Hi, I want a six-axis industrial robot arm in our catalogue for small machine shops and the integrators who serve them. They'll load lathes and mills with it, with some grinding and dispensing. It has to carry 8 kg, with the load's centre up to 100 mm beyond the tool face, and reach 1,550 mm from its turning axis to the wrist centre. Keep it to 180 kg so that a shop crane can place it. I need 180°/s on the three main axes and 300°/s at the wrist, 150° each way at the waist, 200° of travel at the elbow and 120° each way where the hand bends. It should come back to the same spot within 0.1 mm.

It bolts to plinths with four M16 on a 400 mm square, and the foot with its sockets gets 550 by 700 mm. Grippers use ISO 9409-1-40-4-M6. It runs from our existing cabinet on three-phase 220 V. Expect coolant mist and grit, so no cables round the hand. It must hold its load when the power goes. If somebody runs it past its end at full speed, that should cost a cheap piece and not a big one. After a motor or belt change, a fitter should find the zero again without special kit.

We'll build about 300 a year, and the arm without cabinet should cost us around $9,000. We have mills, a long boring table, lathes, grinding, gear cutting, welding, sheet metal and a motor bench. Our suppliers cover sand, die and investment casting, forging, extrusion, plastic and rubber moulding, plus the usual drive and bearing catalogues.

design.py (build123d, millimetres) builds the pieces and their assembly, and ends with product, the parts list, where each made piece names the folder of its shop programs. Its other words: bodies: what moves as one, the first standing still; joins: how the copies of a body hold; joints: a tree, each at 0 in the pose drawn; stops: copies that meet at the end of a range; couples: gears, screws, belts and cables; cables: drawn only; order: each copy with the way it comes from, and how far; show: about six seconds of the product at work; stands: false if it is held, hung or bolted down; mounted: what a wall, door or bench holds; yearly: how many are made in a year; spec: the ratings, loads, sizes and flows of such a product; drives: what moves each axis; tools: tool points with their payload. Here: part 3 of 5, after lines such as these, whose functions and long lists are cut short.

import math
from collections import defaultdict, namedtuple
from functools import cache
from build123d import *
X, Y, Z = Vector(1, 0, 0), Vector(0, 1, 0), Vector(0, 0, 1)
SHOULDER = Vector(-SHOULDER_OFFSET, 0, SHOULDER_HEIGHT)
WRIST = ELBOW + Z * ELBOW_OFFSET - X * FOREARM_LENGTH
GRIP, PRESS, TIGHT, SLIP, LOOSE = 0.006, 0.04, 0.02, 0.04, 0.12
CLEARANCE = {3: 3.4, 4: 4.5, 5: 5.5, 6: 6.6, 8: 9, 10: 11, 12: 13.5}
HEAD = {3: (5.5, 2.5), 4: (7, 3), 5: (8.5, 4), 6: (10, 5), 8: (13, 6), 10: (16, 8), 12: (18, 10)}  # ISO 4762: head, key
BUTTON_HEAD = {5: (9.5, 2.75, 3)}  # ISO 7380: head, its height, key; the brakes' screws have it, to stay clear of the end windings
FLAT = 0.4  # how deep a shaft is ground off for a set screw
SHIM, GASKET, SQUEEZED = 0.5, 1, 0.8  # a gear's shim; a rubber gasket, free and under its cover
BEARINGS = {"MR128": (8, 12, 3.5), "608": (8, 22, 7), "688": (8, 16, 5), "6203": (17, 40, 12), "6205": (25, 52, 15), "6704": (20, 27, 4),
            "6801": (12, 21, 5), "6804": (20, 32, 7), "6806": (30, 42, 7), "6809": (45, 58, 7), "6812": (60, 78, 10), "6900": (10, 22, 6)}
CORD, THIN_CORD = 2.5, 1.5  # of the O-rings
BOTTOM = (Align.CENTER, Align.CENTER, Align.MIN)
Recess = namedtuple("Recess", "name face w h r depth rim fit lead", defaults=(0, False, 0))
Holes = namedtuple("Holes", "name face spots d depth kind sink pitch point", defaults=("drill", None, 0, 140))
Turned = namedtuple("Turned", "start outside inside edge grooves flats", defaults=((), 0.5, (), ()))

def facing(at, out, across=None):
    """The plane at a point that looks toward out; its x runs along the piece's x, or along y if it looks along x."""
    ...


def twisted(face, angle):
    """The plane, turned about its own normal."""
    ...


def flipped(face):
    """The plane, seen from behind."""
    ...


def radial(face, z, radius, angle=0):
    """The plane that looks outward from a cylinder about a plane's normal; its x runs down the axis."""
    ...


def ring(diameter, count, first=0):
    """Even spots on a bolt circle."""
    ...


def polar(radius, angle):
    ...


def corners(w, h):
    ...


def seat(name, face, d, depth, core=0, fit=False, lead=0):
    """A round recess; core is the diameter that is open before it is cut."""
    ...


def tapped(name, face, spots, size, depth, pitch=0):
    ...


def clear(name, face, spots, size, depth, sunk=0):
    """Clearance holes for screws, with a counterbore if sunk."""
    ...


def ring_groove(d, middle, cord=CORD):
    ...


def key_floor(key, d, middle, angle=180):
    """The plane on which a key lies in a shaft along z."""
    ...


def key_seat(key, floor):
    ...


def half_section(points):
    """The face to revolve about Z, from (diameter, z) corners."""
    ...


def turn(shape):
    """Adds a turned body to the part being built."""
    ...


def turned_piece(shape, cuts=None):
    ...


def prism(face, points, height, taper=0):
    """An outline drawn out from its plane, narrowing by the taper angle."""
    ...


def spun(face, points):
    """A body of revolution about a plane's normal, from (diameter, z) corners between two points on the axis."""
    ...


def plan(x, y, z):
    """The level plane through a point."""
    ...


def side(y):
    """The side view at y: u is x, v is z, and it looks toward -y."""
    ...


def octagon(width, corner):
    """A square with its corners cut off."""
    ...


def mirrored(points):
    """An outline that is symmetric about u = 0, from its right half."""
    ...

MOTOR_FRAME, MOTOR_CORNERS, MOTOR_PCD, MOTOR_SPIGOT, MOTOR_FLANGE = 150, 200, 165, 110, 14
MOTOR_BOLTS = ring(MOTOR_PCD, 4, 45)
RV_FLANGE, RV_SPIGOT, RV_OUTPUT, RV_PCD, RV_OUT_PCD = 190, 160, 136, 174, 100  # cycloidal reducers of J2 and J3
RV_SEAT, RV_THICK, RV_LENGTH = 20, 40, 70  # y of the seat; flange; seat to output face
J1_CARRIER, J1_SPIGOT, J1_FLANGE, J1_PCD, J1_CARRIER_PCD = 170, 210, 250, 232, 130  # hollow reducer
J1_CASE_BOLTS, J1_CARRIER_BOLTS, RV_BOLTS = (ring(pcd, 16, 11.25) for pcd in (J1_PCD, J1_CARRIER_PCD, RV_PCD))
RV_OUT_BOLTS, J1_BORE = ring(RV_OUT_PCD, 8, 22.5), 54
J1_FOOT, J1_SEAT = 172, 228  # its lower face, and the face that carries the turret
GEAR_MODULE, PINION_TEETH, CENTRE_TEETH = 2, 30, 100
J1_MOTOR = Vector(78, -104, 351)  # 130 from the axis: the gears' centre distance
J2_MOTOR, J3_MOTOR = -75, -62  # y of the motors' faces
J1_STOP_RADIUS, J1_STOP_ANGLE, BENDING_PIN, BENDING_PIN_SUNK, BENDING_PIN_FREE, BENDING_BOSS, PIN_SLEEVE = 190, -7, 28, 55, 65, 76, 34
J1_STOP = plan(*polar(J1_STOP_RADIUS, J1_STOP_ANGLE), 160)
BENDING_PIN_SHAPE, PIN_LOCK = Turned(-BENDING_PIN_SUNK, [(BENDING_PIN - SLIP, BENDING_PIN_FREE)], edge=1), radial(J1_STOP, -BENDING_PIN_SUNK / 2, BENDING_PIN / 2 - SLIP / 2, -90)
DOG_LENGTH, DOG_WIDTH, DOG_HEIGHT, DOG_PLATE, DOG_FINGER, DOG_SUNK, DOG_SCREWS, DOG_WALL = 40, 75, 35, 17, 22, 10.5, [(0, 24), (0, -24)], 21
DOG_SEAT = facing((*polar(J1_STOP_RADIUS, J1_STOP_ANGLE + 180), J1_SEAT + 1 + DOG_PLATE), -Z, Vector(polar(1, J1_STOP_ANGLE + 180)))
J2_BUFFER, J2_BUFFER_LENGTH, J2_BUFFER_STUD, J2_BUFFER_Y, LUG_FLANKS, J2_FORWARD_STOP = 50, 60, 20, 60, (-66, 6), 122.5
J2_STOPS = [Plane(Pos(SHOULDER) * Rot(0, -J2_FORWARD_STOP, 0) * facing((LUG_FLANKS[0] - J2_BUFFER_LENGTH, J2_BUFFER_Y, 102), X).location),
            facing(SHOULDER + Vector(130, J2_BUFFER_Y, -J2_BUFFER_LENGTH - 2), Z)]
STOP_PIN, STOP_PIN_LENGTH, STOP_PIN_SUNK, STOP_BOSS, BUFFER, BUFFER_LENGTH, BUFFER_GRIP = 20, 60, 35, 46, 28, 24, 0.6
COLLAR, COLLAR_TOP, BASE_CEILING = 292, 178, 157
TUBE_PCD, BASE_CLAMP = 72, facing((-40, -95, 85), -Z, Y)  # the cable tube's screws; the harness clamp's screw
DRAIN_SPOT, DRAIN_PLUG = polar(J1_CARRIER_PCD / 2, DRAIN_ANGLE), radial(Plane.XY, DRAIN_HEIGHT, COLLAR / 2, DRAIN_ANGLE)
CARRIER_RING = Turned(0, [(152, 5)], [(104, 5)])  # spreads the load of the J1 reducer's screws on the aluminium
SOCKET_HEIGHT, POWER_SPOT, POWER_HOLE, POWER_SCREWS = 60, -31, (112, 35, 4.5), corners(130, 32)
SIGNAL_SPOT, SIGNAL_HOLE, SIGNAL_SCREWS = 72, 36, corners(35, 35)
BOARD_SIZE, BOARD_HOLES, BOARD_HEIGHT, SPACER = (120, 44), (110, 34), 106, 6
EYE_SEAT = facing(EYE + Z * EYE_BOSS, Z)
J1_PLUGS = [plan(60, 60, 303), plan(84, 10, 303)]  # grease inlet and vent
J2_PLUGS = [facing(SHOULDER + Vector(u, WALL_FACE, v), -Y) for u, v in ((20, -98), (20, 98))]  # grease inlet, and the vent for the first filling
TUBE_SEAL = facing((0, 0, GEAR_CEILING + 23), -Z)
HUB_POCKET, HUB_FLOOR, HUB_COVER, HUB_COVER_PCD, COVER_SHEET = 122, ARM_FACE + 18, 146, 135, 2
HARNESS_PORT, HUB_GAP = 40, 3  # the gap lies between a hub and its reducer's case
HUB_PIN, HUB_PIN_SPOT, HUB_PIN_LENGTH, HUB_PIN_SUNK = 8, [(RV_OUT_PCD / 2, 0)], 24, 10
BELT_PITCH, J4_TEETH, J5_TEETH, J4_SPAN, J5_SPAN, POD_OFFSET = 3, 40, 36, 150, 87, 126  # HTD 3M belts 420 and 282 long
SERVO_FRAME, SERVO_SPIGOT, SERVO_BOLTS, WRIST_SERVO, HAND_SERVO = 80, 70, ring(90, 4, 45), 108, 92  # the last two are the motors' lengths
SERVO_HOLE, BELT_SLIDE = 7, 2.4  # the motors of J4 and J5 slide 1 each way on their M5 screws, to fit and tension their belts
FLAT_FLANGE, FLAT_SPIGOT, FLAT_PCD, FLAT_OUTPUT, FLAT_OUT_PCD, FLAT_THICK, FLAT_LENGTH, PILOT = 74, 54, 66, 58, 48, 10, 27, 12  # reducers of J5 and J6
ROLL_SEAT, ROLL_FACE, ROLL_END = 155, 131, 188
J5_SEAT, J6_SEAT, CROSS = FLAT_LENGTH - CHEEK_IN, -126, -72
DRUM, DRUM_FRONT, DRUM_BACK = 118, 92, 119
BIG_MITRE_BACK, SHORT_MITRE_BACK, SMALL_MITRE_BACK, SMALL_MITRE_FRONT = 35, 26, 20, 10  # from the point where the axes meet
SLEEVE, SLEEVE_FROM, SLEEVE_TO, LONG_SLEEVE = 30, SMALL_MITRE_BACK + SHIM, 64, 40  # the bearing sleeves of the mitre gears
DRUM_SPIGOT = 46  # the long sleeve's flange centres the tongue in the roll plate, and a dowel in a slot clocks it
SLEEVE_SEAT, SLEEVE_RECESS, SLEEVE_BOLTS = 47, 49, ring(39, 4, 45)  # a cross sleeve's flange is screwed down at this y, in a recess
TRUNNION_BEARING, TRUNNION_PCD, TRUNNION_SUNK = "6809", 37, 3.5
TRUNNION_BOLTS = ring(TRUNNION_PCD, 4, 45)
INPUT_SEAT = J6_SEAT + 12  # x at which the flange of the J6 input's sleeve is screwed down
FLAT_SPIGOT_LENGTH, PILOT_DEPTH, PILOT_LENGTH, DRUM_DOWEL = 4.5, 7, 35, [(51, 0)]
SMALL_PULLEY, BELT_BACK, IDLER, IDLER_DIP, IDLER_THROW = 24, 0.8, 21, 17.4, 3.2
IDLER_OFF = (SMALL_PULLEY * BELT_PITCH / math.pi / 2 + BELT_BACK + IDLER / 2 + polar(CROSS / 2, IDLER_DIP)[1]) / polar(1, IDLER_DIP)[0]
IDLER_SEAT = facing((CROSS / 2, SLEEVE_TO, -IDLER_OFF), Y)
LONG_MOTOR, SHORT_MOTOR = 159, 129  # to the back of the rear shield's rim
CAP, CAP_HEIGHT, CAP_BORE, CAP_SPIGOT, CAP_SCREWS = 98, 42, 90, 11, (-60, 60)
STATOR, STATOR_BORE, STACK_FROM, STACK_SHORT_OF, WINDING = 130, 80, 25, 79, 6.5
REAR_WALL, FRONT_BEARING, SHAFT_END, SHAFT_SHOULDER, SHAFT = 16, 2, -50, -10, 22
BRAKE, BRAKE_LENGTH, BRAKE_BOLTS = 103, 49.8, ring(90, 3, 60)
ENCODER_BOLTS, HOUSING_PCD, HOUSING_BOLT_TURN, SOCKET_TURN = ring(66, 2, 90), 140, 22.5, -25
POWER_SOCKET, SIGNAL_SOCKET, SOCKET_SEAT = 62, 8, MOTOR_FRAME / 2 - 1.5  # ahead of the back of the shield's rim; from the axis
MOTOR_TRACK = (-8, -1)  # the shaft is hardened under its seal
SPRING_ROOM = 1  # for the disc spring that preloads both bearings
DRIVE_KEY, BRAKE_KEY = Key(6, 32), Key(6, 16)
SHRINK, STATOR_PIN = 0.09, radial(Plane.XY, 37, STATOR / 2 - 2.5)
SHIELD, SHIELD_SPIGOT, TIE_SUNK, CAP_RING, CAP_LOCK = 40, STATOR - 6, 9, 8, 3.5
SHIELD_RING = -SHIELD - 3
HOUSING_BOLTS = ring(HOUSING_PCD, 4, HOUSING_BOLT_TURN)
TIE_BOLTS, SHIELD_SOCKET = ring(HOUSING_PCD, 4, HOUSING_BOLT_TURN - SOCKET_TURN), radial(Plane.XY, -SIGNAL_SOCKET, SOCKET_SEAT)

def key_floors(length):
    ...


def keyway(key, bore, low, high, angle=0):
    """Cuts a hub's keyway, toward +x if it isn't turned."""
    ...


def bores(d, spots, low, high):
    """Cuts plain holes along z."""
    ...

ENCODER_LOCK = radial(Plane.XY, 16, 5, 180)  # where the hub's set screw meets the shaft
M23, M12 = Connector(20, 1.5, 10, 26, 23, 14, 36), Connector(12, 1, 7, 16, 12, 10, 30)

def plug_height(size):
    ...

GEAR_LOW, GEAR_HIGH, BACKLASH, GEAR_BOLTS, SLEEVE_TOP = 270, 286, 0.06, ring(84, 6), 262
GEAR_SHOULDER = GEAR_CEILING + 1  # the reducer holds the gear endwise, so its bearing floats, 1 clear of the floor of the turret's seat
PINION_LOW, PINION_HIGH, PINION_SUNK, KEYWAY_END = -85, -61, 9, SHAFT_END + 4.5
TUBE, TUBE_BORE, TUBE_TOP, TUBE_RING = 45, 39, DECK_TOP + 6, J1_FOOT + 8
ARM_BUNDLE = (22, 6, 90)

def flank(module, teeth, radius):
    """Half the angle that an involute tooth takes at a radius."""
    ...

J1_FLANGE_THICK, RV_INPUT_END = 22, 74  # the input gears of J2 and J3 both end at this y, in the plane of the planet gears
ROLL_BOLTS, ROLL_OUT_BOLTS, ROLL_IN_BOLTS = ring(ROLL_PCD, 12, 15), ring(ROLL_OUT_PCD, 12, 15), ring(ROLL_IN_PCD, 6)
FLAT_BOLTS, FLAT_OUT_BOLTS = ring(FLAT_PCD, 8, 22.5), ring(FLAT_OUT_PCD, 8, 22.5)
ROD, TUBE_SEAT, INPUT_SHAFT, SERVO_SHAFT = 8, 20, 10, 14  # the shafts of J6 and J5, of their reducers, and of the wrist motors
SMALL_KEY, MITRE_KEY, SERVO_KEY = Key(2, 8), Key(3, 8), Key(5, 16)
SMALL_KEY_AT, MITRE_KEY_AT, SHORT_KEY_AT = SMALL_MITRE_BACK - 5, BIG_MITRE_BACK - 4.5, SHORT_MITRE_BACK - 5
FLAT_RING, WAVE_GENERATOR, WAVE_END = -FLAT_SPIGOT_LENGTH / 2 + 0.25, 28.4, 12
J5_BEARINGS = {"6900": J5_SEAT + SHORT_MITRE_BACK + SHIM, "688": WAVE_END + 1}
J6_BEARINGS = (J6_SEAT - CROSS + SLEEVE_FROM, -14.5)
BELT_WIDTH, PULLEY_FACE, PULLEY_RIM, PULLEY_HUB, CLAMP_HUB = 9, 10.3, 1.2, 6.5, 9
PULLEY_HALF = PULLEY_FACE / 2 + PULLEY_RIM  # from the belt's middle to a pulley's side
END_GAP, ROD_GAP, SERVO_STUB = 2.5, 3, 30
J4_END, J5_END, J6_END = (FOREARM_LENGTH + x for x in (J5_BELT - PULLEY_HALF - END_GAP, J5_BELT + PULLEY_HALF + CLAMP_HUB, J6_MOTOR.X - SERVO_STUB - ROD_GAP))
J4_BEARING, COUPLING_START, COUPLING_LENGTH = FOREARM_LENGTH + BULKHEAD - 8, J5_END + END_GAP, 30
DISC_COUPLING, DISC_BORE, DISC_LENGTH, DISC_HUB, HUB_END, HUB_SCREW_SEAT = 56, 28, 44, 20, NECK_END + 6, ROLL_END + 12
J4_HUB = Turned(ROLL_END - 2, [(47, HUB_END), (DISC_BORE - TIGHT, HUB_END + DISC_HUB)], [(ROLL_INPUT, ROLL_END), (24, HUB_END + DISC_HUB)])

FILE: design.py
J4_HUB_CUTS = {"seats": [seat("screw seat", plan(*spot, HUB_END), 6, HUB_END - HUB_SCREW_SEAT) for spot in ROLL_IN_BOLTS],
               "screws": [clear("input screws", facing((0, 0, ROLL_END), -Z), ROLL_IN_BOLTS, 3, 13)]}
J5_TUBE, SPACER_LENGTH, SPACER_WALL, COLLAR_LENGTH = 22, 83, 0.8, END_GAP + 1
J5_FRONT, J5_REAR = (BIG_MITRE_BACK + SHIM, DRUM_BACK - 3), (J4_END - SPACER_LENGTH - 9, J4_END - 5)
J4_SHAFT = Turned(HUB_END + DISC_LENGTH - DISC_HUB, [(DISC_BORE - TIGHT, HUB_END + DISC_LENGTH), (32, J4_BEARING), (30 + GRIP, J4_BEARING + 7), (30 - TIGHT, J4_END)],
                  [(25, J5_REAR[0] - 2), (27, J4_END)], 0.3)
J5_SHAFT = Turned(SLEEVE_FROM, [(TUBE_SEAT - TIGHT, J5_FRONT[0]), (TUBE_SEAT + GRIP, J5_FRONT[0] + 7), (TUBE_SEAT - SLIP, J5_FRONT[1]), (TUBE_SEAT + GRIP, J5_FRONT[1] + 7),
                                (J5_TUBE, J5_REAR[0]), (TUBE_SEAT - GRIP, J5_END)], [(16 + TIGHT, SLEEVE_FROM + 5), (14, J5_END)], 0.2, flats=[(TUBE_SEAT, MITRE_KEY_AT - 3, MITRE_KEY_AT + 3)])
J5_KEY = key_floor(MITRE_KEY, TUBE_SEAT, MITRE_KEY_AT)
J5_CUTS = {"keyway": [key_seat(MITRE_KEY, J5_KEY)]}
# The J6 rod runs in a ball bearing behind its gear, and in four small ones that ride on it in rubber sleeves and come out with it.
ROD_GUIDES = [DRUM_BACK + (J5_END - 8 - DRUM_BACK) * k / 3 for k in range(4)]
SMALL_FLAT, GEAR_KEY = (ROD, SMALL_MITRE_BACK - 5.5, SMALL_MITRE_BACK), key_floor(SMALL_KEY, ROD, SMALL_KEY_AT)
J6_SHAFT = Turned(SMALL_MITRE_FRONT, [(ROD - TIGHT, J6_END)], edge=0, flats=[SMALL_FLAT])
J6_CUTS = {"keyway": [key_seat(SMALL_KEY, GEAR_KEY)]}
LONG_RING, CROSS_RING, J5_SEAL, CROSS_BEARINGS = DRUM_BACK - 19, SLEEVE_SEAT - 6, J5_FRONT[1] - 7.5, (SLEEVE_FROM, SLEEVE_TO - 14)
J5_TRACK, CROSS_TRACK = (J5_SEAL, J5_SEAL + 7), (SLEEVE_TO - 7, SLEEVE_TO)  # the shafts are hardened under their seals
LONG_SLEEVE_SHAPE = Turned(J5_FRONT[0], [(LONG_SLEEVE - SLIP, DRUM_BACK), (DRUM_SPIGOT - SLIP, DRUM_BACK + 4)], [(32, J5_FRONT[0] + 7), (28, J5_SEAL), (30, J5_FRONT[1]), (32, DRUM_BACK + 4)],
                           0.4, [ring_groove(LONG_SLEEVE, LONG_RING, THIN_CORD)])
SLEEVE_FLANGE, TRUNNION = SLEEVE_SEAT + 3.5, SLEEVE_TO - BEARINGS[TRUNNION_BEARING][2]
CROSS_SLEEVE = Turned(SLEEVE_FROM, [(SLEEVE - TIGHT, SLEEVE_SEAT), (46.8, SLEEVE_FLANGE), (28, SLEEVE_TO)],
                      [(22, CROSS_BEARINGS[0] + 7), (19, CROSS_BEARINGS[1]), (22, SLEEVE_TO)], 0.3, [ring_groove(SLEEVE, CROSS_RING, THIN_CORD)])
CROSS_SLEEVE_CUTS = {"screws": [clear("flange screws", plan(0, 0, SLEEVE_FLANGE), SLEEVE_BOLTS, 3, 4)]}
TRUNNION_SLEEVE = CROSS_SLEEVE._replace(outside=[(SLEEVE - TIGHT, SLEEVE_SEAT), (48, TRUNNION), (BEARINGS[TRUNNION_BEARING][0] + GRIP, SLEEVE_TO)])
TRUNNION_CUTS = {"screws": [clear("flange screws", plan(0, 0, SLEEVE_TO), TRUNNION_BOLTS, 3, SLEEVE_TO - SLEEVE_SEAT + 1, TRUNNION_SUNK)],
                 "jacks": [tapped("jacking threads", plan(0, 0, SLEEVE_TO), ring(TRUNNION_PCD, 2), 4, SLEEVE_TO - SLEEVE_SEAT + 2)._replace(sink=(4.5, 8))]}
INPUT_FLANGE = J6_BEARINGS[1] + 6  # the input sleeve's z is that of the J6 reducer
INPUT_SLEEVE = Turned(J6_BEARINGS[0], [(SLEEVE - TIGHT, J6_SEAT - INPUT_SEAT), (46.8, INPUT_FLANGE)], [(22, J6_BEARINGS[0] + 6), (19, J6_BEARINGS[1]), (22, INPUT_FLANGE)], 0.3)
INPUT_SLEEVE_CUTS = {"screws": [clear("flange screws", plan(0, 0, INPUT_FLANGE), SLEEVE_BOLTS, 3, 4)]}
J6_BELT = SLEEVE_TO + 0.8 + PULLEY_HALF
CROSS_END, PULLEY_KEY = J6_BELT + PULLEY_HALF + PULLEY_HUB, key_floor(SMALL_KEY, ROD, J6_BELT)
CROSS_SHAFT = Turned(SMALL_MITRE_FRONT, [(ROD - TIGHT, CROSS_BEARINGS[0]), (ROD + GRIP, CROSS_BEARINGS[0] + 7), (ROD - SLIP, CROSS_BEARINGS[1]), (ROD + GRIP, CROSS_BEARINGS[1] + 7),
                                         (10, J6_BELT - PULLEY_HALF), (ROD - TIGHT, CROSS_END)], edge=0.2, flats=[SMALL_FLAT, (ROD, CROSS_END - PULLEY_HUB, CROSS_END)])
CROSS_SHAFT_CUTS = {"keyways": [key_seat(SMALL_KEY, floor) for floor in (GEAR_KEY, PULLEY_KEY)]}
ROLLER_FROM, ECCENTRIC_HEAD, ECCENTRIC_LENGTH = 2.2, 12.2, 15
ECCENTRIC = Turned(0, [(12 + GRIP, ECCENTRIC_HEAD), (14.5, ECCENTRIC_LENGTH)], edge=0.3)
ECCENTRIC_CUTS = {"flats": [Recess("spanner flat", plan(0, v * 10, ECCENTRIC_LENGTH), 20, 8, 3, ECCENTRIC_LENGTH - ECCENTRIC_HEAD - 0.6) for v in (1, -1)],
                  "screw": [Holes("eccentric hole", plan(0, 0, ECCENTRIC_LENGTH), [(IDLER_THROW, 0)], 3.2, ECCENTRIC_LENGTH + 0.5)]}


def make_eccentric():
    return turned_piece(ECCENTRIC, ECCENTRIC_CUTS)


def make_j4_hub():
    return turned_piece(J4_HUB, J4_HUB_CUTS)

def make_j4_shaft():
    return turned_piece(J4_SHAFT)


def make_j5_shaft():
    return turned_piece(J5_SHAFT, J5_CUTS)


def make_j5_spacer(length):
    return make_bush(J5_TUBE - 2 * SPACER_WALL, J5_TUBE, length, 0)


def make_j6_shaft():
    return turned_piece(J6_SHAFT, J6_CUTS)


def make_rod_guide():
    """Its lips keep it on the bearing; it is drawn 0.1 into the tube."""
    return turned_piece(Turned(-1, [(14.2, 4.5)], [(11.2, 0), (12, 3.5), (11.2, 4.5)], 0.3))


def make_long_sleeve():
    return turned_piece(LONG_SLEEVE_SHAPE)


def make_cross_sleeve():
    return turned_piece(CROSS_SLEEVE, CROSS_SLEEVE_CUTS)


def make_trunnion_sleeve():
    return turned_piece(TRUNNION_SLEEVE, TRUNNION_CUTS)


def make_input_sleeve():
    return turned_piece(INPUT_SLEEVE, INPUT_SLEEVE_CUTS)


def make_cross_shaft():
    return turned_piece(CROSS_SHAFT, CROSS_SHAFT_CUTS)


def set_screw_hole(size, z, outside):
    add(spun(radial(Plane.XY, z, 0), [(size, 0), (size, outside)]), mode=Mode.SUBTRACT)


# A mitre gear: module, teeth, face width, bore, hub, its back from the apex, its set screw's size and place, its key and that one's place.
Mitre = namedtuple("Mitre", "module teeth face bore hub back screw screw_at key key_at")
BIG_MITRE = Mitre(1.5, 24, 6, TUBE_SEAT, 28, BIG_MITRE_BACK, 4, MITRE_KEY_AT, MITRE_KEY, MITRE_KEY_AT)
SHORT_MITRE = Mitre(1.5, 24, 6, INPUT_SHAFT, 16, SHORT_MITRE_BACK, 3, SHORT_MITRE_BACK - 2.6, MITRE_KEY, SHORT_KEY_AT)
SMALL_MITRE = Mitre(1.25, 20, 5, ROD, 14, SMALL_MITRE_BACK, 3, SMALL_MITRE_BACK - 2.4, SMALL_KEY, SMALL_KEY_AT)
SHIMS = {ROD: 13, INPUT_SHAFT: 14, TUBE_SEAT: 23}  # bore: outside


def mitre_name(size):
    return f"{'Short mitre' if size == SHORT_MITRE else 'Mitre'} gear {size.teeth}"


def make_mitre_gear(size):
    """The apex of the pitch cone lies at the origin, and a tooth on +x."""
    m, r, slant = size.module, size.module * size.teeth / 2, math.sqrt(0.5)
    cone = r / slant
    small = 1 - size.face / cone
    side_points = [polar(cone + m * h, flank(m, 2 * cone / m, cone + m * h)) for h in (-1.5, -0.6, 0, 0.5, 1)]
    heel = [Vector(r + (u - cone) * slant, s * v, r - (u - cone) * slant) for s, points in ((1, side_points), (-1, side_points[::-1])) for u, v in points]
    root_r, root_z = r - 1.25 * m * slant, r + 1.25 * m * slant
    dish = small * 2 * r - size.bore / 2 if size.bore == TUBE_SEAT else small * root_z  # the gear on the tube is dished, to clear the small one
    with BuildPart() as gear:
        revolve(half_section([(size.bore, dish), (2 * small * root_r, small * root_z), (2 * root_r, root_z), (2 * root_r - 3, root_z + 1.5), (size.hub, root_z + 1.5),
                              (size.hub, size.back), (size.bore, size.back)]), Axis.Z)
        with PolarLocations(0, size.teeth):
            add(Solid.make_loft([Wire.make_polygon([p * k for p in heel]) for k in (small + 0.005, 0.995)], ruled=True))
        set_screw_hole(size.screw, size.screw_at, size.hub / 2 + 0.1)
        keyway(size.key, size.bore, 0, size.back, 180)
    return gear.part


def clamp_screw(bore, z, size=3):
    """The plane under the head of a clamp hub's screw."""
    return facing((size + 1, -bore / 2 - size - 0.5, z), X)


def clamp_hub(bore, low, high, cross, size=3):
    """Slits a hub toward -y, frees that half from the body at the height cross, and bores it for its screw."""
    with Locations((0, 0, low)):
        Box(1, 30, high - low, align=(Align.CENTER, Align.MAX, Align.MIN), mode=Mode.SUBTRACT)
    with Locations((0, 0, cross)):
        Box(60, 30, 1, align=(Align.CENTER, Align.MAX, Align.CENTER), mode=Mode.SUBTRACT)
    slit, head = -size - 1, math.ceil(HEAD[size][0] + 0.5)
    add(spun(clamp_screw(bore, (low + high) / 2, size), [(size, -8 * size), (size, slit), (CLEARANCE[size], slit), (CLEARANCE[size], 0), (head, 0), (head, 20)]), mode=Mode.SUBTRACT)


# A pulley: teeth, bore, its key unless it has a clamp hub, and whether it has flanges. Each belt has one plain pulley, over which it slides on.
Pulley = namedtuple("Pulley", "teeth bore key flanged")
J4_PULLEYS = Pulley(J4_TEETH, 30, None, True), Pulley(J4_TEETH, SERVO_SHAFT, SERVO_KEY, False)
J5_PULLEYS = Pulley(J5_TEETH, TUBE_SEAT, None, True), Pulley(J5_TEETH, SERVO_SHAFT, SERVO_KEY, False)
J6_PULLEYS = Pulley(SMALL_PULLEY, ROD, SMALL_KEY, True), Pulley(SMALL_PULLEY, ROD, SMALL_KEY, False)
PULLEY_SCREW, PULLEY_CLAMP = PULLEY_HALF + PULLEY_HUB / 2, PULLEY_HALF + (1 + CLAMP_HUB) / 2


def pulley_name(size):
    return f"{'Pulley' if size.flanged else 'Plain pulley'} {size.teeth} bore {size.bore}"


def make_pulley(size):
    """HTD 3M, from the middle of its belt, with the hub toward +z."""
    tip = size.teeth * BELT_PITCH / math.pi / 2 - 0.38
    tooth = [(tip - 1.28, -0.6), (tip, -1), (tip, 1), (tip - 1.28, 0.6)]
    half, end = PULLEY_FACE / 2 if size.flanged else PULLEY_HALF, PULLEY_HALF + (PULLEY_HUB if size.key else CLAMP_HUB)
    body = [(2 * tip + 4, -half), (2 * tip - 3, half), (2 * tip + 4, PULLEY_HALF)] if size.flanged else [(2 * tip - 3, half)]
    with BuildPart() as pulley:
        turn(Turned(-PULLEY_HALF, [*body, (size.bore + (8 if size.key else 14), end)], [(size.bore, end)], 0.3))
        with BuildSketch(Plane.XY.offset(-half)):
            Polygon(*[polar(r, (k + s / BELT_PITCH) * 360 / size.teeth) for k in range(size.teeth) for r, s in (tooth[1], tooth[0], tooth[3], tooth[2])], align=None)
            Circle(tip - 1.9, mode=Mode.SUBTRACT)
        extrude(amount=2 * half)
        if size.key:
            set_screw_hole(4, PULLEY_SCREW, size.bore / 2 + 4.1)
            keyway(size.key, size.bore, -PULLEY_HALF, end, 180)
        else:
            clamp_hub(size.bore, PULLEY_HALF + 1, end, PULLEY_HALF + 0.5)
    return pulley.part


def pitch_line(teeth, span, dip=0):
    """Clockwise round two equal pulleys at the origin and at x = span; dip: the angle by which the roller bends one run in."""
    r, roller = teeth * BELT_PITCH / math.pi / 2, IDLER / 2 + BELT_BACK
    leaves, meets = Vector(polar(r, 90 - dip)), Vector(span / 2, IDLER_OFF) - polar(roller, 90 - dip)
    far = lambda point: Vector(span - point.X, point.Y)
    with BuildLine() as line:
        ThreePointArc((0, -r), (-r, 0), leaves)
        if dip:
            Line(leaves, meets)
            ThreePointArc(meets, (span / 2, IDLER_OFF - roller), far(meets))
        Line(far(meets) if dip else leaves, far(leaves))
        ThreePointArc(far(leaves), (span + r, 0), (span, -r))
        Line((span, -r), (0, -r))
    return line.wire()


def belt_teeth(*drive):
    return round(pitch_line(*drive).length / BELT_PITCH)


def make_belt(*drive):
    """HTD 3M."""
    line, count = pitch_line(*drive), belt_teeth(*drive)

    def at(k, along, out):
        part = (k + along / BELT_PITCH) / count % 1
        return line.position_at(part) + Z.cross(line.tangent_at(part)) * out

    with BuildPart() as belt:
        with BuildSketch(Plane.XY.offset(-BELT_WIDTH / 2)):
            make_face(line.offset_2d(BELT_BACK).edges())
            inside = [at(k, along, out) for k in range(count) for along, out in ((-0.95, -0.38), (-0.5, -1.53), (0.5, -1.53), (0.95, -0.38))]
            Polygon(*inside[::-1], align=None, mode=Mode.SUBTRACT)
        extrude(amount=BELT_WIDTH, dir=Z)
    return belt.part


BELTS = {"J4": (J4_TEETH, J4_SPAN), "J5": (J5_TEETH, J5_SPAN), "J6": (SMALL_PULLEY, -CROSS, IDLER_DIP)}
COUPLING_HUBS = [(ROD, 0, 8, 8.5), (SERVO_SHAFT, COUPLING_LENGTH - 8, COUPLING_LENGTH, COUPLING_LENGTH - 8.5)]  # bore, from, to, cross slit


def make_coupling():
    with BuildPart() as coupling:
        turn(Turned(0, [(30, COUPLING_LENGTH)], [(ROD, 9), (SERVO_SHAFT + 1, COUPLING_LENGTH - 9), (SERVO_SHAFT, COUPLING_LENGTH)], 0.4, [(20, z, z + 0.8) for z in (11, 13.4, 15.8, 18.2)]))
        for hub in COUPLING_HUBS:
            clamp_hub(*hub)
    return coupling.part


DISC_HUBS = [(DISC_BORE, 0, 13, 13.5, 5), (DISC_BORE, DISC_LENGTH - 13, DISC_LENGTH, DISC_LENGTH - 13.5, 5)]  # bore, from, to, cross slit, screw


def make_disc_coupling():
    """Each hub holds the pack of discs at two points, across those of the other."""
    middle = DISC_LENGTH / 2
    with BuildPart() as coupling:
        for low in (0, DISC_LENGTH - DISC_HUB):
            turn(Turned(low, [(DISC_COUPLING, low + DISC_HUB)], [(DISC_BORE, low + DISC_HUB)]))
        turn(Turned(middle - 0.5, [(DISC_COUPLING - 2, middle + 0.5)], [(DISC_BORE + 2, middle + 0.5)], 0))
        for low, first in ((DISC_HUB, 45), (middle, 135)):
            with Locations((0, 0, low)), PolarLocations(21, 2, first):
                Cylinder(4.5, middle - DISC_HUB, align=BOTTOM)
        for hub in DISC_HUBS:
            clamp_hub(*hub)
    return coupling.part


SERVO_FLANGE, SERVO_CAP, SERVO_ROTOR = 10, 36, 40  # the wrist motors, as sold
SERVO_KEY_FLOOR = key_floor(SERVO_KEY, SERVO_SHAFT, -19)


def servo_sockets(length):
    """Power and signal."""
    return [facing((SERVO_FRAME / 2 - 1, v, length - SERVO_CAP / 2), X, -Z) for v in (-10, 10)]


def make_servo(length):
    cap, corner_spots = length - SERVO_CAP, ring(1.3 * SERVO_FRAME, 4, 45)
    with BuildPart() as servo:
        add(prism(Plane.XY, octagon(SERVO_FRAME, 4), SERVO_FLANGE))
        with BuildSketch(Plane.XY.offset(SERVO_FLANGE)):
            Polygon(*octagon(SERVO_FRAME, 4), align=None)
            with Locations(*corner_spots):
                Circle(13.5, mode=Mode.SUBTRACT)  # room for the screws
            with PolarLocations(SERVO_FRAME / 2, 4), GridLocations(1, 16, 1, 2):
                Rectangle(4, 5, mode=Mode.SUBTRACT)  # ribs
        extrude(amount=cap - SERVO_FLANGE)
        with BuildSketch(Plane.XY.offset(cap)):
            Rectangle(SERVO_FRAME - 2, SERVO_FRAME - 2)
            with Locations(*corner_spots):
                Circle(19, mode=Mode.SUBTRACT)
        extrude(amount=SERVO_CAP)
        chamfer(servo.faces().sort_by(Axis.Z)[-1].edges(), 1.5)
        turn(Turned(-3, [(SERVO_SPIGOT - SLIP, 0)]))
        for face in servo_sockets(length):
            add(spun(face, [(M12.collar - 2, -1), (M12.collar - 2, 3), (M12.barrel, 3), (M12.barrel, M12.high)]))
        neck, gap = SERVO_SHAFT + 0.6, SERVO_ROTOR + 0.6
        add(spun(Plane.XY, [(neck, -3), (neck, 11.7), (gap, 11.7), (gap, cap - 11.7), (neck, cap - 11.7), (neck, cap + 18.3)]), mode=Mode.SUBTRACT)
        bores(SERVO_HOLE, SERVO_BOLTS, 0, SERVO_FLANGE)
    return servo.part


def make_servo_rotor(length):
    """The motors that carry a pulley have a keyed shaft."""
    cap = length - SERVO_CAP
    shape = Turned(-SERVO_STUB, [(SERVO_SHAFT, 12), (SERVO_ROTOR, cap - 12), (SERVO_SHAFT, cap + 18)])
    if length == HAND_SERVO:
        return turned_piece(shape)
    return turned_piece(shape._replace(flats=[(SERVO_SHAFT, -20, -4)]), {"key": [key_seat(SERVO_KEY, SERVO_KEY_FLOOR)]})


# ================================================================ standard parts
def make_screw(size, length):
    """ISO 4762."""
    head, key = HEAD[size]
    with BuildPart() as screw:
        turn(Turned(-length, [(size, 0), (head, size)], edge=0.08 * size))
        with BuildSketch(Plane.XY.offset(size)):
            RegularPolygon(key / 2, 6, major_radius=False)
        extrude(amount=-0.55 * size, mode=Mode.SUBTRACT)
    return screw.part


def make_button_screw(size, length):
    """ISO 7380."""
    head, high, key = BUTTON_HEAD[size]
    rim, crown = (head / 2, 0.15 * high), (0.2 * head, high)
    with BuildPart() as screw:
        turn(Turned(-length, [(size, 0), (head, rim[1])], edge=0))
        with BuildSketch(Plane.XZ):
            with BuildLine():
                Polyline(crown, (0, high), (0, rim[1]), rim)
                RadiusArc(rim, crown, -size)
            make_face()
        revolve(axis=Axis.Z)
        chamfer(screw.edges().sort_by(Axis.Z)[0], 0.08 * size)
        with BuildSketch(Plane.XY.offset(high)):
            RegularPolygon(key / 2, 6, major_radius=False)
        extrude(amount=-0.4 * size, mode=Mode.SUBTRACT)
    return screw.part


def make_set_screw(size, length):
    """ISO 4026, and the DIN 906 plug."""
    with BuildPart() as screw:
        turn(Turned(-length, [(size, 0)], edge=0.1 * size))
        with BuildSketch():
            RegularPolygon(size / 4, 6, major_radius=False)
        extrude(amount=-min(0.55 * size, length / 2), mode=Mode.SUBTRACT)
    return screw.part


def make_bush(bore, outside, length, edge=0.3):
    return turned_piece(Turned(0, [(outside, length)], [(bore, length)], edge))


def make_shim(bore):
    return make_bush(bore + SLIP, SHIMS[bore], SHIM, 0)


def raceway(name, play):
    """The outside of a bearing's inner ring, with the track of the balls."""
    bore, outside, width = BEARINGS[name]
    land, track = (bore + part * (outside - bore) + 2 * play for part in (0.32, 0.2))
    return [(land, 0.3 * width + play), (track, 0.7 * width - play), (land, width - 8 * play)]


def make_inner_ring(name):
    bore, outside, width = BEARINGS[name]
    return turned_piece(Turned(0, raceway(name, 0), [(bore, width)], 0.1))


def make_outer_ring(name):
    """With its balls and seals."""
    bore, outside, width = BEARINGS[name]
    shoulder = outside - 0.28 * (outside - bore)
    return turned_piece(Turned(0, [(outside, width)], [(shoulder, 0.4), *raceway(name, 0.05), (shoulder, width)], 0.1))


def make_bearing(name):
    """Drawn as one piece."""
    bore, outside, width = BEARINGS[name]
    return make_bush(bore, outside, width)


def make_bearing_spring():
    """1.5 high when free; it is drawn 0.2 into the ring that it presses."""
    with BuildPart() as spring:
        revolve(half_section([(35.5, 0), (51.5, SPRING_ROOM - 0.4), (51.5, SPRING_ROOM + 0.2), (35.5, 0.6)]), Axis.Z)
    return spring.part


def make_shaft_seal(bore, outside, width):
    """The open side, with the lip, looks toward +z."""
    room = outside - bore
    with BuildPart() as seal:
        revolve(half_section([(outside, 0), (outside, width), (outside - 0.28 * room, width), (outside - 0.28 * room, 0.28 * width), (bore + 0.3 * room, 0.28 * width),
                              (bore + 0.3 * room, 0.95 * width), (bore, 0.8 * width), (bore, 0.66 * width), (bore + 0.2 * room, 0)]), Axis.Z)
    return seal.part


def make_o_ring(spigot, cord=CORD):
    with BuildPart() as o_ring:
        Torus(ring_groove(spigot, 0, cord)[0] / 2 + cord / 2, cord / 2)
    return o_ring.part


def make_key(size):
    with BuildPart() as key:
        with BuildSketch():
            SlotOverall(size.length, size.width)
        extrude(amount=size.width)
    return key.part


def make_dowel(d, length):
    return turned_piece(Turned(0, [(d, length)], edge=0.1 * d))


def make_pull_dowel():
    """ISO 8735, with an M6 thread for a puller; the cheek cover shuts it in."""
    return turned_piece(Turned(0, [(PILOT + 2 * GRIP, PILOT_LENGTH)], [(0, PILOT_LENGTH - 12), (6, PILOT_LENGTH)], 0.8))


def make_eye_bolt():
    """DIN 580 M10."""
    with BuildPart() as bolt:
        turn(Turned(-17, [(10, 0), (25, 3.6), (24.5, 3, 8)], edge=0.8))
        with Locations(Pos(0, 0, 22.5) * Rot(90, 0, 0)):
            Torus(17.5, 5)
    return bolt.part


def make_grommet():
    """Split; it goes round the bundle, and grips it on the joint's axis."""
    with BuildPart() as grommet:
        turn(Turned(-4, [(HARNESS_PORT - 1, HARNESS_PORT + 3, 0), (HARNESS_PORT, COVER_SHEET), (HARNESS_PORT + 8, COVER_SHEET + 4)],
                    [(28, ARM_BUNDLE[0], -1), (ARM_BUNDLE[0], COVER_SHEET + 1), (ARM_BUNDLE[0], 28, COVER_SHEET + 4)], 1))
        Box(HARNESS_PORT, 0.2, 20, align=(Align.MIN, Align.CENTER, Align.CENTER), mode=Mode.SUBTRACT)
    return grommet.part


# A cushioned clamp: the harness lies at -x of its screw, along y.
Clamp = namedtuple("Clamp", "bore reach height")
CLIP, TRUNK_CLAMP, CLIP_LEGS = Clamp(22, 18, 13.5), Clamp(34, 24, 19.5), 2


def make_clip(size):
    with BuildPart() as clip:
        with BuildSketch(side(6)):
            with Locations((-size.reach, 0)):
                Rectangle(size.reach + 6, CLIP_LEGS, align=(Align.MIN, Align.MIN))
            with Locations((-size.reach, size.height)):
                Circle(size.height - 0.2)
                Circle(size.bore / 2, mode=Mode.SUBTRACT)
        extrude(amount=12)
        bores(5.3, [(0, 0)], 0, CLIP_LEGS)
    return clip.part


LUG_THICK, LUG_WIRE = 1, Vector(18, 0, 2.5)


def make_earth_lug():
    with BuildPart() as lug:
        with BuildSketch():
            SlotCenterToCenter(6, 10)
        extrude(amount=LUG_THICK)
        add(spun(facing(LUG_WIRE, -X), [(4.6, 0), (4.6, 11)]))
        bores(5.3, [(0, 0)], 0, LUG_THICK)
    return lug.part


BASE_SOCKET_BACK, MODULE, EARTH_BAR = -20, (14.6, 34.2), -50
MODULE_SPOTS = {axis: ((k - 2.5) * MODULE[0], 0) for k, axis in enumerate(("J6", "J5", "J4", "J3", "J2", "J1"))}


def make_power_socket():
    """The bulkhead housing, with the frame for six modules and the earth bar."""
    with BuildPart() as socket:
        with BuildSketch():
            RectangleRounded(140, 43, 4)
        extrude(amount=4)
        with BuildSketch(Plane.XY.offset(4)):
            RectangleRounded(120, 43, 4)
            RectangleRounded(112, 37, 2, mode=Mode.SUBTRACT)
        extrude(amount=24)
        with Locations((EARTH_BAR, 0, BASE_SOCKET_BACK)):
            Box(8, 30, -BASE_SOCKET_BACK, align=BOTTOM)
        with Locations((EARTH_BAR, 0, 4)):
            Cylinder(2.5, 18, align=BOTTOM)  # the leading earth pin, which also clocks the plug
        Box(6 * MODULE[0], MODULE[1], 4, align=BOTTOM, mode=Mode.SUBTRACT)
        bores(CLEARANCE[4], POWER_SCREWS, 0, 4)
    return socket.part


def make_power_module():
    """One motor's contacts. It is crimped to its lead on the bench, passes the cable way, and clips into the frame."""
    with BuildPart() as module:
        half, catch, shoulder = MODULE[1] / 2, 0.5, 0.3
        edge = [(half, BASE_SOCKET_BACK), (half, -3), (half + shoulder, -3), (half + shoulder, 0), (half, 0), (half, 4), (half + catch, 4), (half, 8), (half, 18)]
        add(prism(facing((-MODULE[0] / 2, 0, 0), X), mirrored(edge), MODULE[0]))
        with Locations((0, 0, -10)), GridLocations(1, MODULE[1] - 3, 1, 2):
            Box(MODULE[0], 1, 28, align=BOTTOM, mode=Mode.SUBTRACT)  # frees the two catches
        bores(5, [(-2, v) for v in (-10, 0, 10)], 6, 18)
        bores(2.5, [(4, v) for v in (-13, -5, 5, 13)], 6, 18)
    return module.part


def make_signal_socket():
    with BuildPart() as socket:
        turn(Turned(BASE_SOCKET_BACK, [(SIGNAL_HOLE - 0.4, 3), (34, 19)], [(0, 6), (29, 19)]))
        with BuildSketch():
            RectangleRounded(44, 44, 4)
        extrude(amount=3)
        with Locations((14.5, 0, 6)):
            Box(3, 3, 12, align=BOTTOM)  # key
        bores(CLEARANCE[3], SIGNAL_SCREWS, 0, 3)
    return socket.part


def make_spacer():
    with BuildPart() as spacer:
        with BuildSketch():
            RegularPolygon(2.75, 6, major_radius=False)
        extrude(amount=SPACER)
        turn(Turned(-6, [(3, 0)], edge=0.3))
        bores(3, [(0, 0)], SPACER - 5, SPACER)
    return spacer.part


BOARD_THICK, BOARD_HOLE, BOARD_PLUG = 1.6, 3.2, (44, 0)
CELL_SPOTS, HOLDER_HOLE, HOLDER_HOLES = [(6, 9.5), (6, -9.5)], 2.64, [(-2.75, -6), (-49.23, 6)]  # Keystone 2460 holders for AA cells, from their plus pins; their rivets are left out


def make_battery_board():
    with BuildPart() as board:
        with BuildSketch():
            Rectangle(*BOARD_SIZE)
            with Locations(*corners(*BOARD_HOLES)):
                Circle(BOARD_HOLE / 2, mode=Mode.SUBTRACT)
            with Locations(*CELL_SPOTS), Locations(*HOLDER_HOLES):
                Circle(HOLDER_HOLE / 2, mode=Mode.SUBTRACT)
        extrude(amount=BOARD_THICK)
    return board.part


# ================================================================ where every copy lies, on which body, and how it gets there
PLACES, BODIES, JOINS = defaultdict(list), defaultdict(list, base=[]), []
PLUGS, INNER_LEADS = {}, []


def put(name, body, *faces):
    """Sets a copy of a piece on each plane, and gives the copies' names."""
    names = [f"{name}-{len(PLACES[name]) + k + 1}" for k in range(len(faces))]
    PLACES[name] += [face.location for face in faces]
    BODIES[body] += names
    return names


def step(copies, way, travel):
    return {"put": copies, "from": way, "travel": travel}


def fit(name, body, face, travel=60, join=None):
    """A copy that comes along its plane's normal (from behind if travel is negative), and its join (other copy, kind)."""
    copy = put(name, body, face)
    JOINS.extend([[copy[0], *join]] if join else [])
    return step(copy, face.z_dir * math.copysign(1, travel), abs(travel))


def last(name):
    return f"{name}-{len(PLACES[name])}"


def screws(size, length, body, face, spots=((0, 0),), name=None):
    faces = [Plane(face.location * Pos(*spot)) for spot in spots]
    return step(put(name or f"Screw M{size}x{length}", body, *faces), face.z_dir, length + 2)


def set_screw(size, length, body, shaft, travel=40):
    """A set screw whose tip bears on the given plane."""
    return fit(f"Set screw M{size}x{length}", body, shaft.offset(length), travel)


def bearing(name, face, shaft, housing, travel, join="press"):
    """shaft and housing: the body, and the copy that the ring is joined to, unless the ring floats."""
    rings = put(f"Inner ring {name}", shaft[0], face) + put(f"Outer ring {name}", housing[0], face)
    JOINS.extend([copy, seat[1], join] for copy, seat in zip(rings, (shaft, housing)) if seat[1])
    return step(rings, face.z_dir * math.copysign(1, travel), abs(travel))


def unit(face, travel, *parts):
    """The parts (name, body, and an angle if one is turned) of a bought unit, which go in together."""
    return step([put(name, body, twisted(face, sum(angle)))[0] for name, body, *angle in parts], face.z_dir * math.copysign(1, travel), abs(travel))


def o_ring(spigot, body, face, cord=CORD):
    return {"put": put(f"{'O-ring' if cord == CORD else 'Thin O-ring'} {spigot}", body, face), "in_place": "opened"}


def within(face, inner):
    """A plane of a piece, where the piece lies on the given plane."""
    return Plane(face.location * inner.location)


def moved(face, by):
    return Plane(Pos(by) * face.location)


def key(size, body, floor, shaft):
    name = {DRIVE_KEY: "Drive key", BRAKE_KEY: "Brake key"}.get(size, f"Key {size.width}x{size.length}")
    return fit(name, body, floor, 10, (shaft, "press"))


def dowels(d, length, body, face, spots, seat):
    """Pins that stand on the plane, and are pressed into the given copy."""
    return [fit(f"Dowel {d}x{length}", body, within(face, plan(*spot, 0)), length, (seat, "press")) for spot in spots]


def stop(body, face, casting):
    return [fit("Stop pin", body, face.offset(-STOP_PIN_SUNK), STOP_PIN_SUNK + 5, (casting, "press")), fit("Stop buffer", body, face, 30, (last("Stop pin"), "press"))]


def group(name, steps, way, travel):
    """Steps that are built aside, and put in as one."""
    return [{"group": name, "steps": steps}, step([f"@{name}"], way, travel)]


def plug_in(size, name, body, socket, angle):
    """A plug on its socket; its lead's end is kept under the name."""
    face = twisted(socket, angle)
    PLUGS[name] = (body, face.from_local_coords((size.tail, 0, plug_height(size))), -face.x_dir)
    return fit(f"{name.split()[1].capitalize()} plug M{size.barrel}", body, face, 12)


def large_motor(axis, body, face, length, gear, plug_turns):
    """Builds a motor on the bench, with its gear, and screws it on. gear: its name, the z under its screw's head, and that screw's length."""
    rotor, kind, shell = f"{axis} rotor", "long" if length == LONG_MOTOR else "short", twisted(face, SOCKET_TURN)
    rear, wall, back = (shell.offset(length + z) for z in (0, -REAR_WALL, CAP_SPIGOT))
    power, signal = radial(shell, length - POWER_SOCKET, SOCKET_SEAT), within(rear, SHIELD_SOCKET)
    housing, shield, shaft = put(f"Motor housing {kind}", body, shell), put("Motor shield", body, rear), put(f"Motor shaft {kind}", rotor, face)
    keys = {size: key(size, rotor, within(face, floor), shaft[0]) for size, floor in key_floors(length).items()}
    spindle = [{"put": shaft}, fit(f"Rotor {kind}", rotor, face, 140, (shaft[0], "glue")), keys[BRAKE_KEY], bearing("6205", face.offset(FRONT_BEARING), (rotor, shaft[0]), (body, None), -70)]
    end = [{"put": shield}, bearing("6203", wall, (rotor, None), (body, shield[0]), -30),
           step(put("Brake", body, flipped(wall)) + put("Brake disc", rotor, flipped(face.offset(length - REAR_WALL))), -face.z_dir, 30),
           screws(5, 60, body, flipped(wall).offset(BRAKE_LENGTH), BRAKE_BOLTS), fit("Socket M12", body, signal, 20),
           o_ring(SHIELD_SPIGOT, body, rear.offset(SHIELD_RING), THIN_CORD), o_ring(CAP_BORE, body, rear.offset(CAP_RING), THIN_CORD)]
    steps = [{"put": housing}, fit(f"Stator {kind}", body, shell, -90, (housing[0], "press")), *dowels(6, 12, body, within(shell, STATOR_PIN), [(0, 0)], housing[0]),
             *group(f"{axis} shield", end, face.z_dir, 60), *group(f"{axis} spindle", spindle, -face.z_dir, length + 35),
             fit("Bearing spring", body, face.offset(FRONT_BEARING - SPRING_ROOM), -60), fit("Motor flange", body, face, -70),
             screws(5, length - SHIELD + 10 - TIE_SUNK, body, flipped(face.offset(TIE_SUNK)), [(u, -v) for u, v in HOUSING_BOLTS]),
             fit("Motor seal", body, flipped(face.offset(MOTOR_TRACK[1])), 50, (last("Motor flange"), "press")), o_ring(MOTOR_SPIGOT, body, face.offset(-4)),
             unit(back, 30, ("Encoder", body), ("Encoder disc", rotor)), screws(3, 8, body, back.offset(2.5), ENCODER_BOLTS),
             set_screw(3, 3, rotor, within(back, ENCODER_LOCK)), fit("Socket M23", body, power, 20), fit("Motor cap", body, rear, 50),
             *[set_screw(4, 4, body, radial(rear, CAP_LOCK, CAP_BORE / 2 - LOOSE / 2, a)) for a in CAP_SCREWS], keys[DRIVE_KEY], fit(gear[0], rotor, face, -45),
             screws(8, gear[2], rotor, flipped(face.offset(gear[1])))]
    inside = lambda r, v, z: shell.from_local_coords((r, v, z))
    pins, winding = length - POWER_SOCKET, length - STACK_SHORT_OF + WINDING
    # Three phases, the brake's two wires and the thermal protector's two end on the power socket, whose earth pin is bonded to its shell.
    INNER_LEADS.extend((body, 2.5, colour, [inside(54, 2 * v, winding), inside(56, 1.4 * v, pins - 5), inside(SOCKET_SEAT - M23.deep, v, pins - 2)]) for v, colour in ((-4, "black"), (0, "brown"), (4, "grey")))
    INNER_LEADS.extend((body, 1.6, colour, [inside(BRAKE / 2, v, pins + 14), inside(56.5, v, pins + 8), inside(SOCKET_SEAT - M23.deep, v, pins + 3)]) for v, colour in ((-2, "red"), (2, "blue")))
    INNER_LEADS.extend((body, 1, "white", [inside(56, 2 * v, winding), inside(58, 1.5 * v, pins - 1), inside(SOCKET_SEAT - M23.deep, v, pins + 2)]) for v in (-6, 6))
    INNER_LEADS.append((body, 1.6, "grey", [inside(29, 0, length + CAP_SPIGOT + 10), inside(38, 0, length + CAP_SPIGOT + 1), inside(38, 0, length - 2), inside(44, 0, length - SIGNAL_SOCKET),
                                            inside(SOCKET_SEAT - M12.deep, 0, length - SIGNAL_SOCKET)]))
    return [*group(f"{axis} motor", steps, face.z_dir, 150), screws(8, 30, body, face.offset(MOTOR_FLANGE), MOTOR_BOLTS),
            plug_in(M23, f"{axis} power", body, power, plug_turns[0]), plug_in(M12, f"{axis} signal", body, signal, plug_turns[1])]


def cycloidal(body, face):
    """The reducer of J2 or J3 goes into its seat."""
    return [*group(f"{body} reducer", [unit(face, 1, ("Cycloidal case", body), ("Cycloidal output", "lower arm")), o_ring(RV_SPIGOT, body, face.offset(-8))], Y, 100),
            screws(8, 60, body, face.offset(RV_THICK), RV_BOLTS),
            *dowels(HUB_PIN, HUB_PIN_LENGTH, "lower arm", face.offset(RV_LENGTH - HUB_PIN_SUNK), HUB_PIN_SPOT, last("Cycloidal output"))]

def base_and_turret():
    to_motor = math.degrees(math.atan2(J1_MOTOR.Y, J1_MOTOR.X))
    meshed = twisted(Plane.XY, to_motor + (to_motor + 90) * PINION_TEETH / CENTRE_TEETH + 180 / CENTRE_TEETH)
    reducer = [step(put("J1 case", "turret", Plane.XY) + put("J1 carrier", "base", Plane.XY) + put("J1 input sleeve", "centre gear", meshed), Z, 1),
               o_ring(J1_SPIGOT, "turret", plan(0, 0, J1_SEAT + 8)), fit("Centre gear", "centre gear", meshed), screws(5, 25, "centre gear", meshed.offset(GEAR_HIGH - 6), GEAR_BOLTS),
               bearing("6812", plan(0, 0, GEAR_SHOULDER), ("centre gear", "Centre gear-1"), ("turret", None), 20)]
    turret = [{"put": put("Turret", "turret", Plane.XY)}, fit("Stop dog", "turret", DOG_SEAT, 30), screws(10, 30, "turret", DOG_SEAT.offset(DOG_PLATE - DOG_SUNK), DOG_SCREWS),
              fit("Tube seal", "turret", TUBE_SEAL, 100, ("Turret-1", "press")), *group("J1 reducer", reducer, -Z, 100),
              screws(8, 40, "turret", facing((0, 0, J1_SEAT - J1_FLANGE_THICK), -Z), J1_CASE_BOLTS)]
    under = facing((0, 0, BASE_CEILING), -Z)
    return [{"put": put("Base", "base", Plane.XY)}, fit("Bending pin", "base", J1_STOP, 60), set_screw(8, 20, "base", PIN_LOCK),
            fit("Pin sleeve", "base", J1_STOP.offset(BENDING_PIN_FREE - BUFFER_LENGTH - 1), 30, ("Bending pin-1", "press")),
            fit("Drain O-ring", "base", plan(*DRAIN_SPOT, J1_FOOT - 0.6), 10), fit("Grease plug", "base", DRAIN_PLUG, 12),
            *group("turret", turret, Z, 30), fit("Carrier ring", "base", under, 160), screws(10, 35, "base", under.offset(CARRIER_RING.outside[0][1]), J1_CARRIER_BOLTS),
            *group("cable tube", [{"put": put("Cable tube", "base", Plane.XY)}, o_ring(J1_BORE, "base", plan(0, 0, TUBE_RING))], -Z, 330), screws(5, 12, "base", under.offset(4), ring(TUBE_PCD, 4, 45)),
            fit("Tube liner", "base", Plane.XY, -330, ("Cable tube-1", "snap")), fit("Harness boot", "turret", Plane.XY, 16, ("Turret-1", "press")) | {"path": [Z * 16, Vector(20, 80, 16)]},
            *cycloidal("turret", facing(SHOULDER + Y * RV_SEAT, Y)), *[fit("J2 buffer", "turret", face, J2_BUFFER_STUD + 2) for face in J2_STOPS],
            *large_motor("J1", "turret", facing(J1_MOTOR, Z, Y), LONG_MOTOR, ["Pinion", PINION_LOW + PINION_SUNK, 40], (40, 25)),
            *large_motor("J2", "turret", facing(SHOULDER + Y * J2_MOTOR, -Y), LONG_MOTOR, ["Input gear long", J2_MOTOR - RV_INPUT_END, 110], (20, 32)),
            fit("Eye bolt", "turret", EYE_SEAT, 20), *[fit("Grease plug", "turret", face, 12) for face in J1_PLUGS + J2_PLUGS]]


def mitre(size, body, face, shaft):
    """A mitre gear that lies toward the plane's normal from its origin, with its shim, its key, and its set screw on the shaft's flat."""
    return [fit(f"Shim {size.bore}", body, face.offset(size.back), -20), key(size.key, body, within(face, key_floor(size.key, size.bore, size.key_at)), shaft),
            fit(mitre_name(size), body, face, -20), set_screw(size.screw, size.screw, body, radial(face, size.screw_at, size.bore / 2 - FLAT))]


def pulley(size, body, face, travel, shaft):
    """A pulley with the middle of its belt on the plane, and its set screw or the screw that clamps it to the shaft."""
    if size.key:
        return [fit(pulley_name(size), body, face, travel), set_screw(4, 4, body, radial(face, PULLEY_SCREW, size.bore / 2 - FLAT))]
    return [fit(pulley_name(size), body, face, travel, (shaft, "clamp")), screws(3, 12, body, within(face, clamp_screw(size.bore, PULLEY_CLAMP)))]


def cross_drive(body, holder, at, wheel):
    """A cross shaft of J6 in its flanged sleeve, with its gear, seal and pulley; the tongue's sleeve takes the trunnion bearing too."""
    still, face, trunnion = facing(at, Y), twisted(facing(at, Y), CROSS_TURN), holder == "tongue"
    sleeve, shaft = put("Trunnion sleeve" if trunnion else "Cross sleeve", holder, still), put("Cross shaft", body, face)
    steps = [{"put": shaft}, bearing("608", face.offset(CROSS_BEARINGS[1]), (body, shaft[0]), (holder, None), -50), step(sleeve, -Y, 60),
             bearing("608", face.offset(CROSS_BEARINGS[0]), (body, shaft[0]), (holder, None), -20), *mitre(SMALL_MITRE, body, face, shaft[0]),
             fit("Cross seal", holder, flipped(still.offset(SLEEVE_TO)), -25, (sleeve[0], "press")), key(SMALL_KEY, body, within(face, PULLEY_KEY), shaft[0]),
             *pulley(wheel, body, face.offset(J6_BELT), 25, shaft[0]), o_ring(SLEEVE, holder, still.offset(CROSS_RING), THIN_CORD)]
    if trunnion:
        steps.append(bearing(TRUNNION_BEARING, still.offset(TRUNNION), (holder, sleeve[0]), ("fork", None), 35))
    fixing = screws(3, 20, holder, still.offset(SLEEVE_TO - TRUNNION_SUNK), TRUNNION_BOLTS) if trunnion else screws(3, 10, holder, still.offset(SLEEVE_FLANGE), SLEEVE_BOLTS)
    return [*group(body, steps, Y, 90), fixing]


def belt_roller():
    face = moved(IDLER_SEAT, WRIST)
    pin = put("Eccentric", "fork", face)
    rollers = [fit("Roller 6801", "fork", face.offset(ROLLER_FROM + z), -15, (pin[0], "press")) for z in (5, 0)]
    return [*group("roller", [{"put": pin}, *rollers], Y, 25), screws(3, 20, "fork", face.offset(ECCENTRIC_LENGTH), [(IDLER_THROW, 0)])]


def flat_reducer(axis, body, face, parts):
    """The reducer of J5 or J6 takes its O-ring, and is screwed to its seat."""
    return [*group(f"{axis} reducer", [*parts, o_ring(FLAT_SPIGOT, body, face.offset(FLAT_RING), THIN_CORD)], face.z_dir, 60), screws(3, 16, body, face.offset(FLAT_THICK), FLAT_BOLTS)]


def j5_reducer():
    """It comes with its input and that one's bearings in it, and takes its gear on the bench."""
    near = facing(WRIST, -Y)
    face, sold = near.offset(-J5_SEAT), unit(near.offset(-J5_SEAT), 1, ("J5 case", "tongue"), ("J5 output", "fork"), ("J5 input", "J5 input", J5_TURN))
    for (name, z), housing in zip(J5_BEARINGS.items(), ("tongue", "fork")):
        sold["put"] += put(f"J5 inner ring {name}", "J5 input", face.offset(z)) + put(f"J5 outer ring {name}", housing, face.offset(z))
    return flat_reducer("J5", "tongue", face, [sold, *mitre(SHORT_MITRE, "J5 input", twisted(near, J5_TURN), "J5 input-1")])


def j6_reducer():
    """Its input goes in first, in its sleeve; the rest slides over the wave generator."""
    face = facing(WRIST + X * J6_SEAT, -X)
    shaft = put("J6 input", "J6 input", face)
    held = lambda z: bearing("6900", face.offset(z), ("J6 input", shaft[0]), ("fork", None), -35)
    steps = [{"put": shaft}, held(J6_BEARINGS[1]), fit("Input sleeve", "fork", face, -40), held(J6_BEARINGS[0]), *mitre(SMALL_MITRE, "J6 input", facing(WRIST + X * CROSS, -X), shaft[0])]
    return [*group("J6 input", steps, -X, 60), screws(3, 10, "fork", face.offset(INPUT_FLANGE), SLEEVE_BOLTS),
            *flat_reducer("J6", "fork", face, [unit(face, 1, ("J6 case", "fork"), ("J6 output", "flange"))])]


def covered(name, body, face, gasket):
    """A cover on its gasket, and the plane that it then lies on."""
    return [fit(gasket, body, face, 20), fit(name, body, face.offset(SQUEEZED), 20)], face.offset(SQUEEZED)


# How far the J4 shaft, the J5 input and the cross shafts are turned, so that their teeth mesh and the clamp screw looks at its window.
J4_TURN, J5_TURN, CROSS_TURN = math.degrees(math.acos(POD_OFFSET / J4_SPAN)) - 5 * 360 / J4_TEETH, 180 / BIG_MITRE.teeth, 45


def inner_shafts(back):
    """The J5 tube in its sleeve, with the J6 rod in it."""
    tube, sleeve, rod = put("J5 shaft", "J5 shaft", back), put("Long sleeve", "tongue", back), put("J6 shaft", "J6 shaft", back)
    guided = [{"put": rod}]
    for z in ROD_GUIDES:
        guided += [bearing("MR128", back.offset(z), ("J6 shaft", rod[0]), ("J5 shaft", None), J6_END - z + 2, "glue"), {"put": put("Rod guide", "J5 shaft", back.offset(z)), "in_place": "opened"}]
        JOINS.append([last("Rod guide"), tube[0], "press"])
    guided += [bearing("688", back.offset(SLEEVE_FROM), ("J6 shaft", rod[0]), ("J5 shaft", tube[0]), -20, "glue"), *mitre(SMALL_MITRE, "J6 shaft", back, rod[0])]
    sealed = [{"put": sleeve}, fit("Sleeve seal", "tongue", flipped(back.offset(J5_TRACK[1])), -20, (sleeve[0], "press")), o_ring(LONG_SLEEVE, "tongue", back.offset(LONG_RING), THIN_CORD)]
    return [{"put": tube}, bearing("6804", back.offset(J5_FRONT[1]), ("J5 shaft", tube[0]), ("tongue", None), -110), *group("long sleeve", sealed, -X, 110),
            bearing("6804", back.offset(J5_FRONT[0]), ("J5 shaft", tube[0]), ("tongue", None), -30), *mitre(BIG_MITRE, "J5 shaft", back, tube[0]), *group("J6 rod", guided, -X, J6_END)]
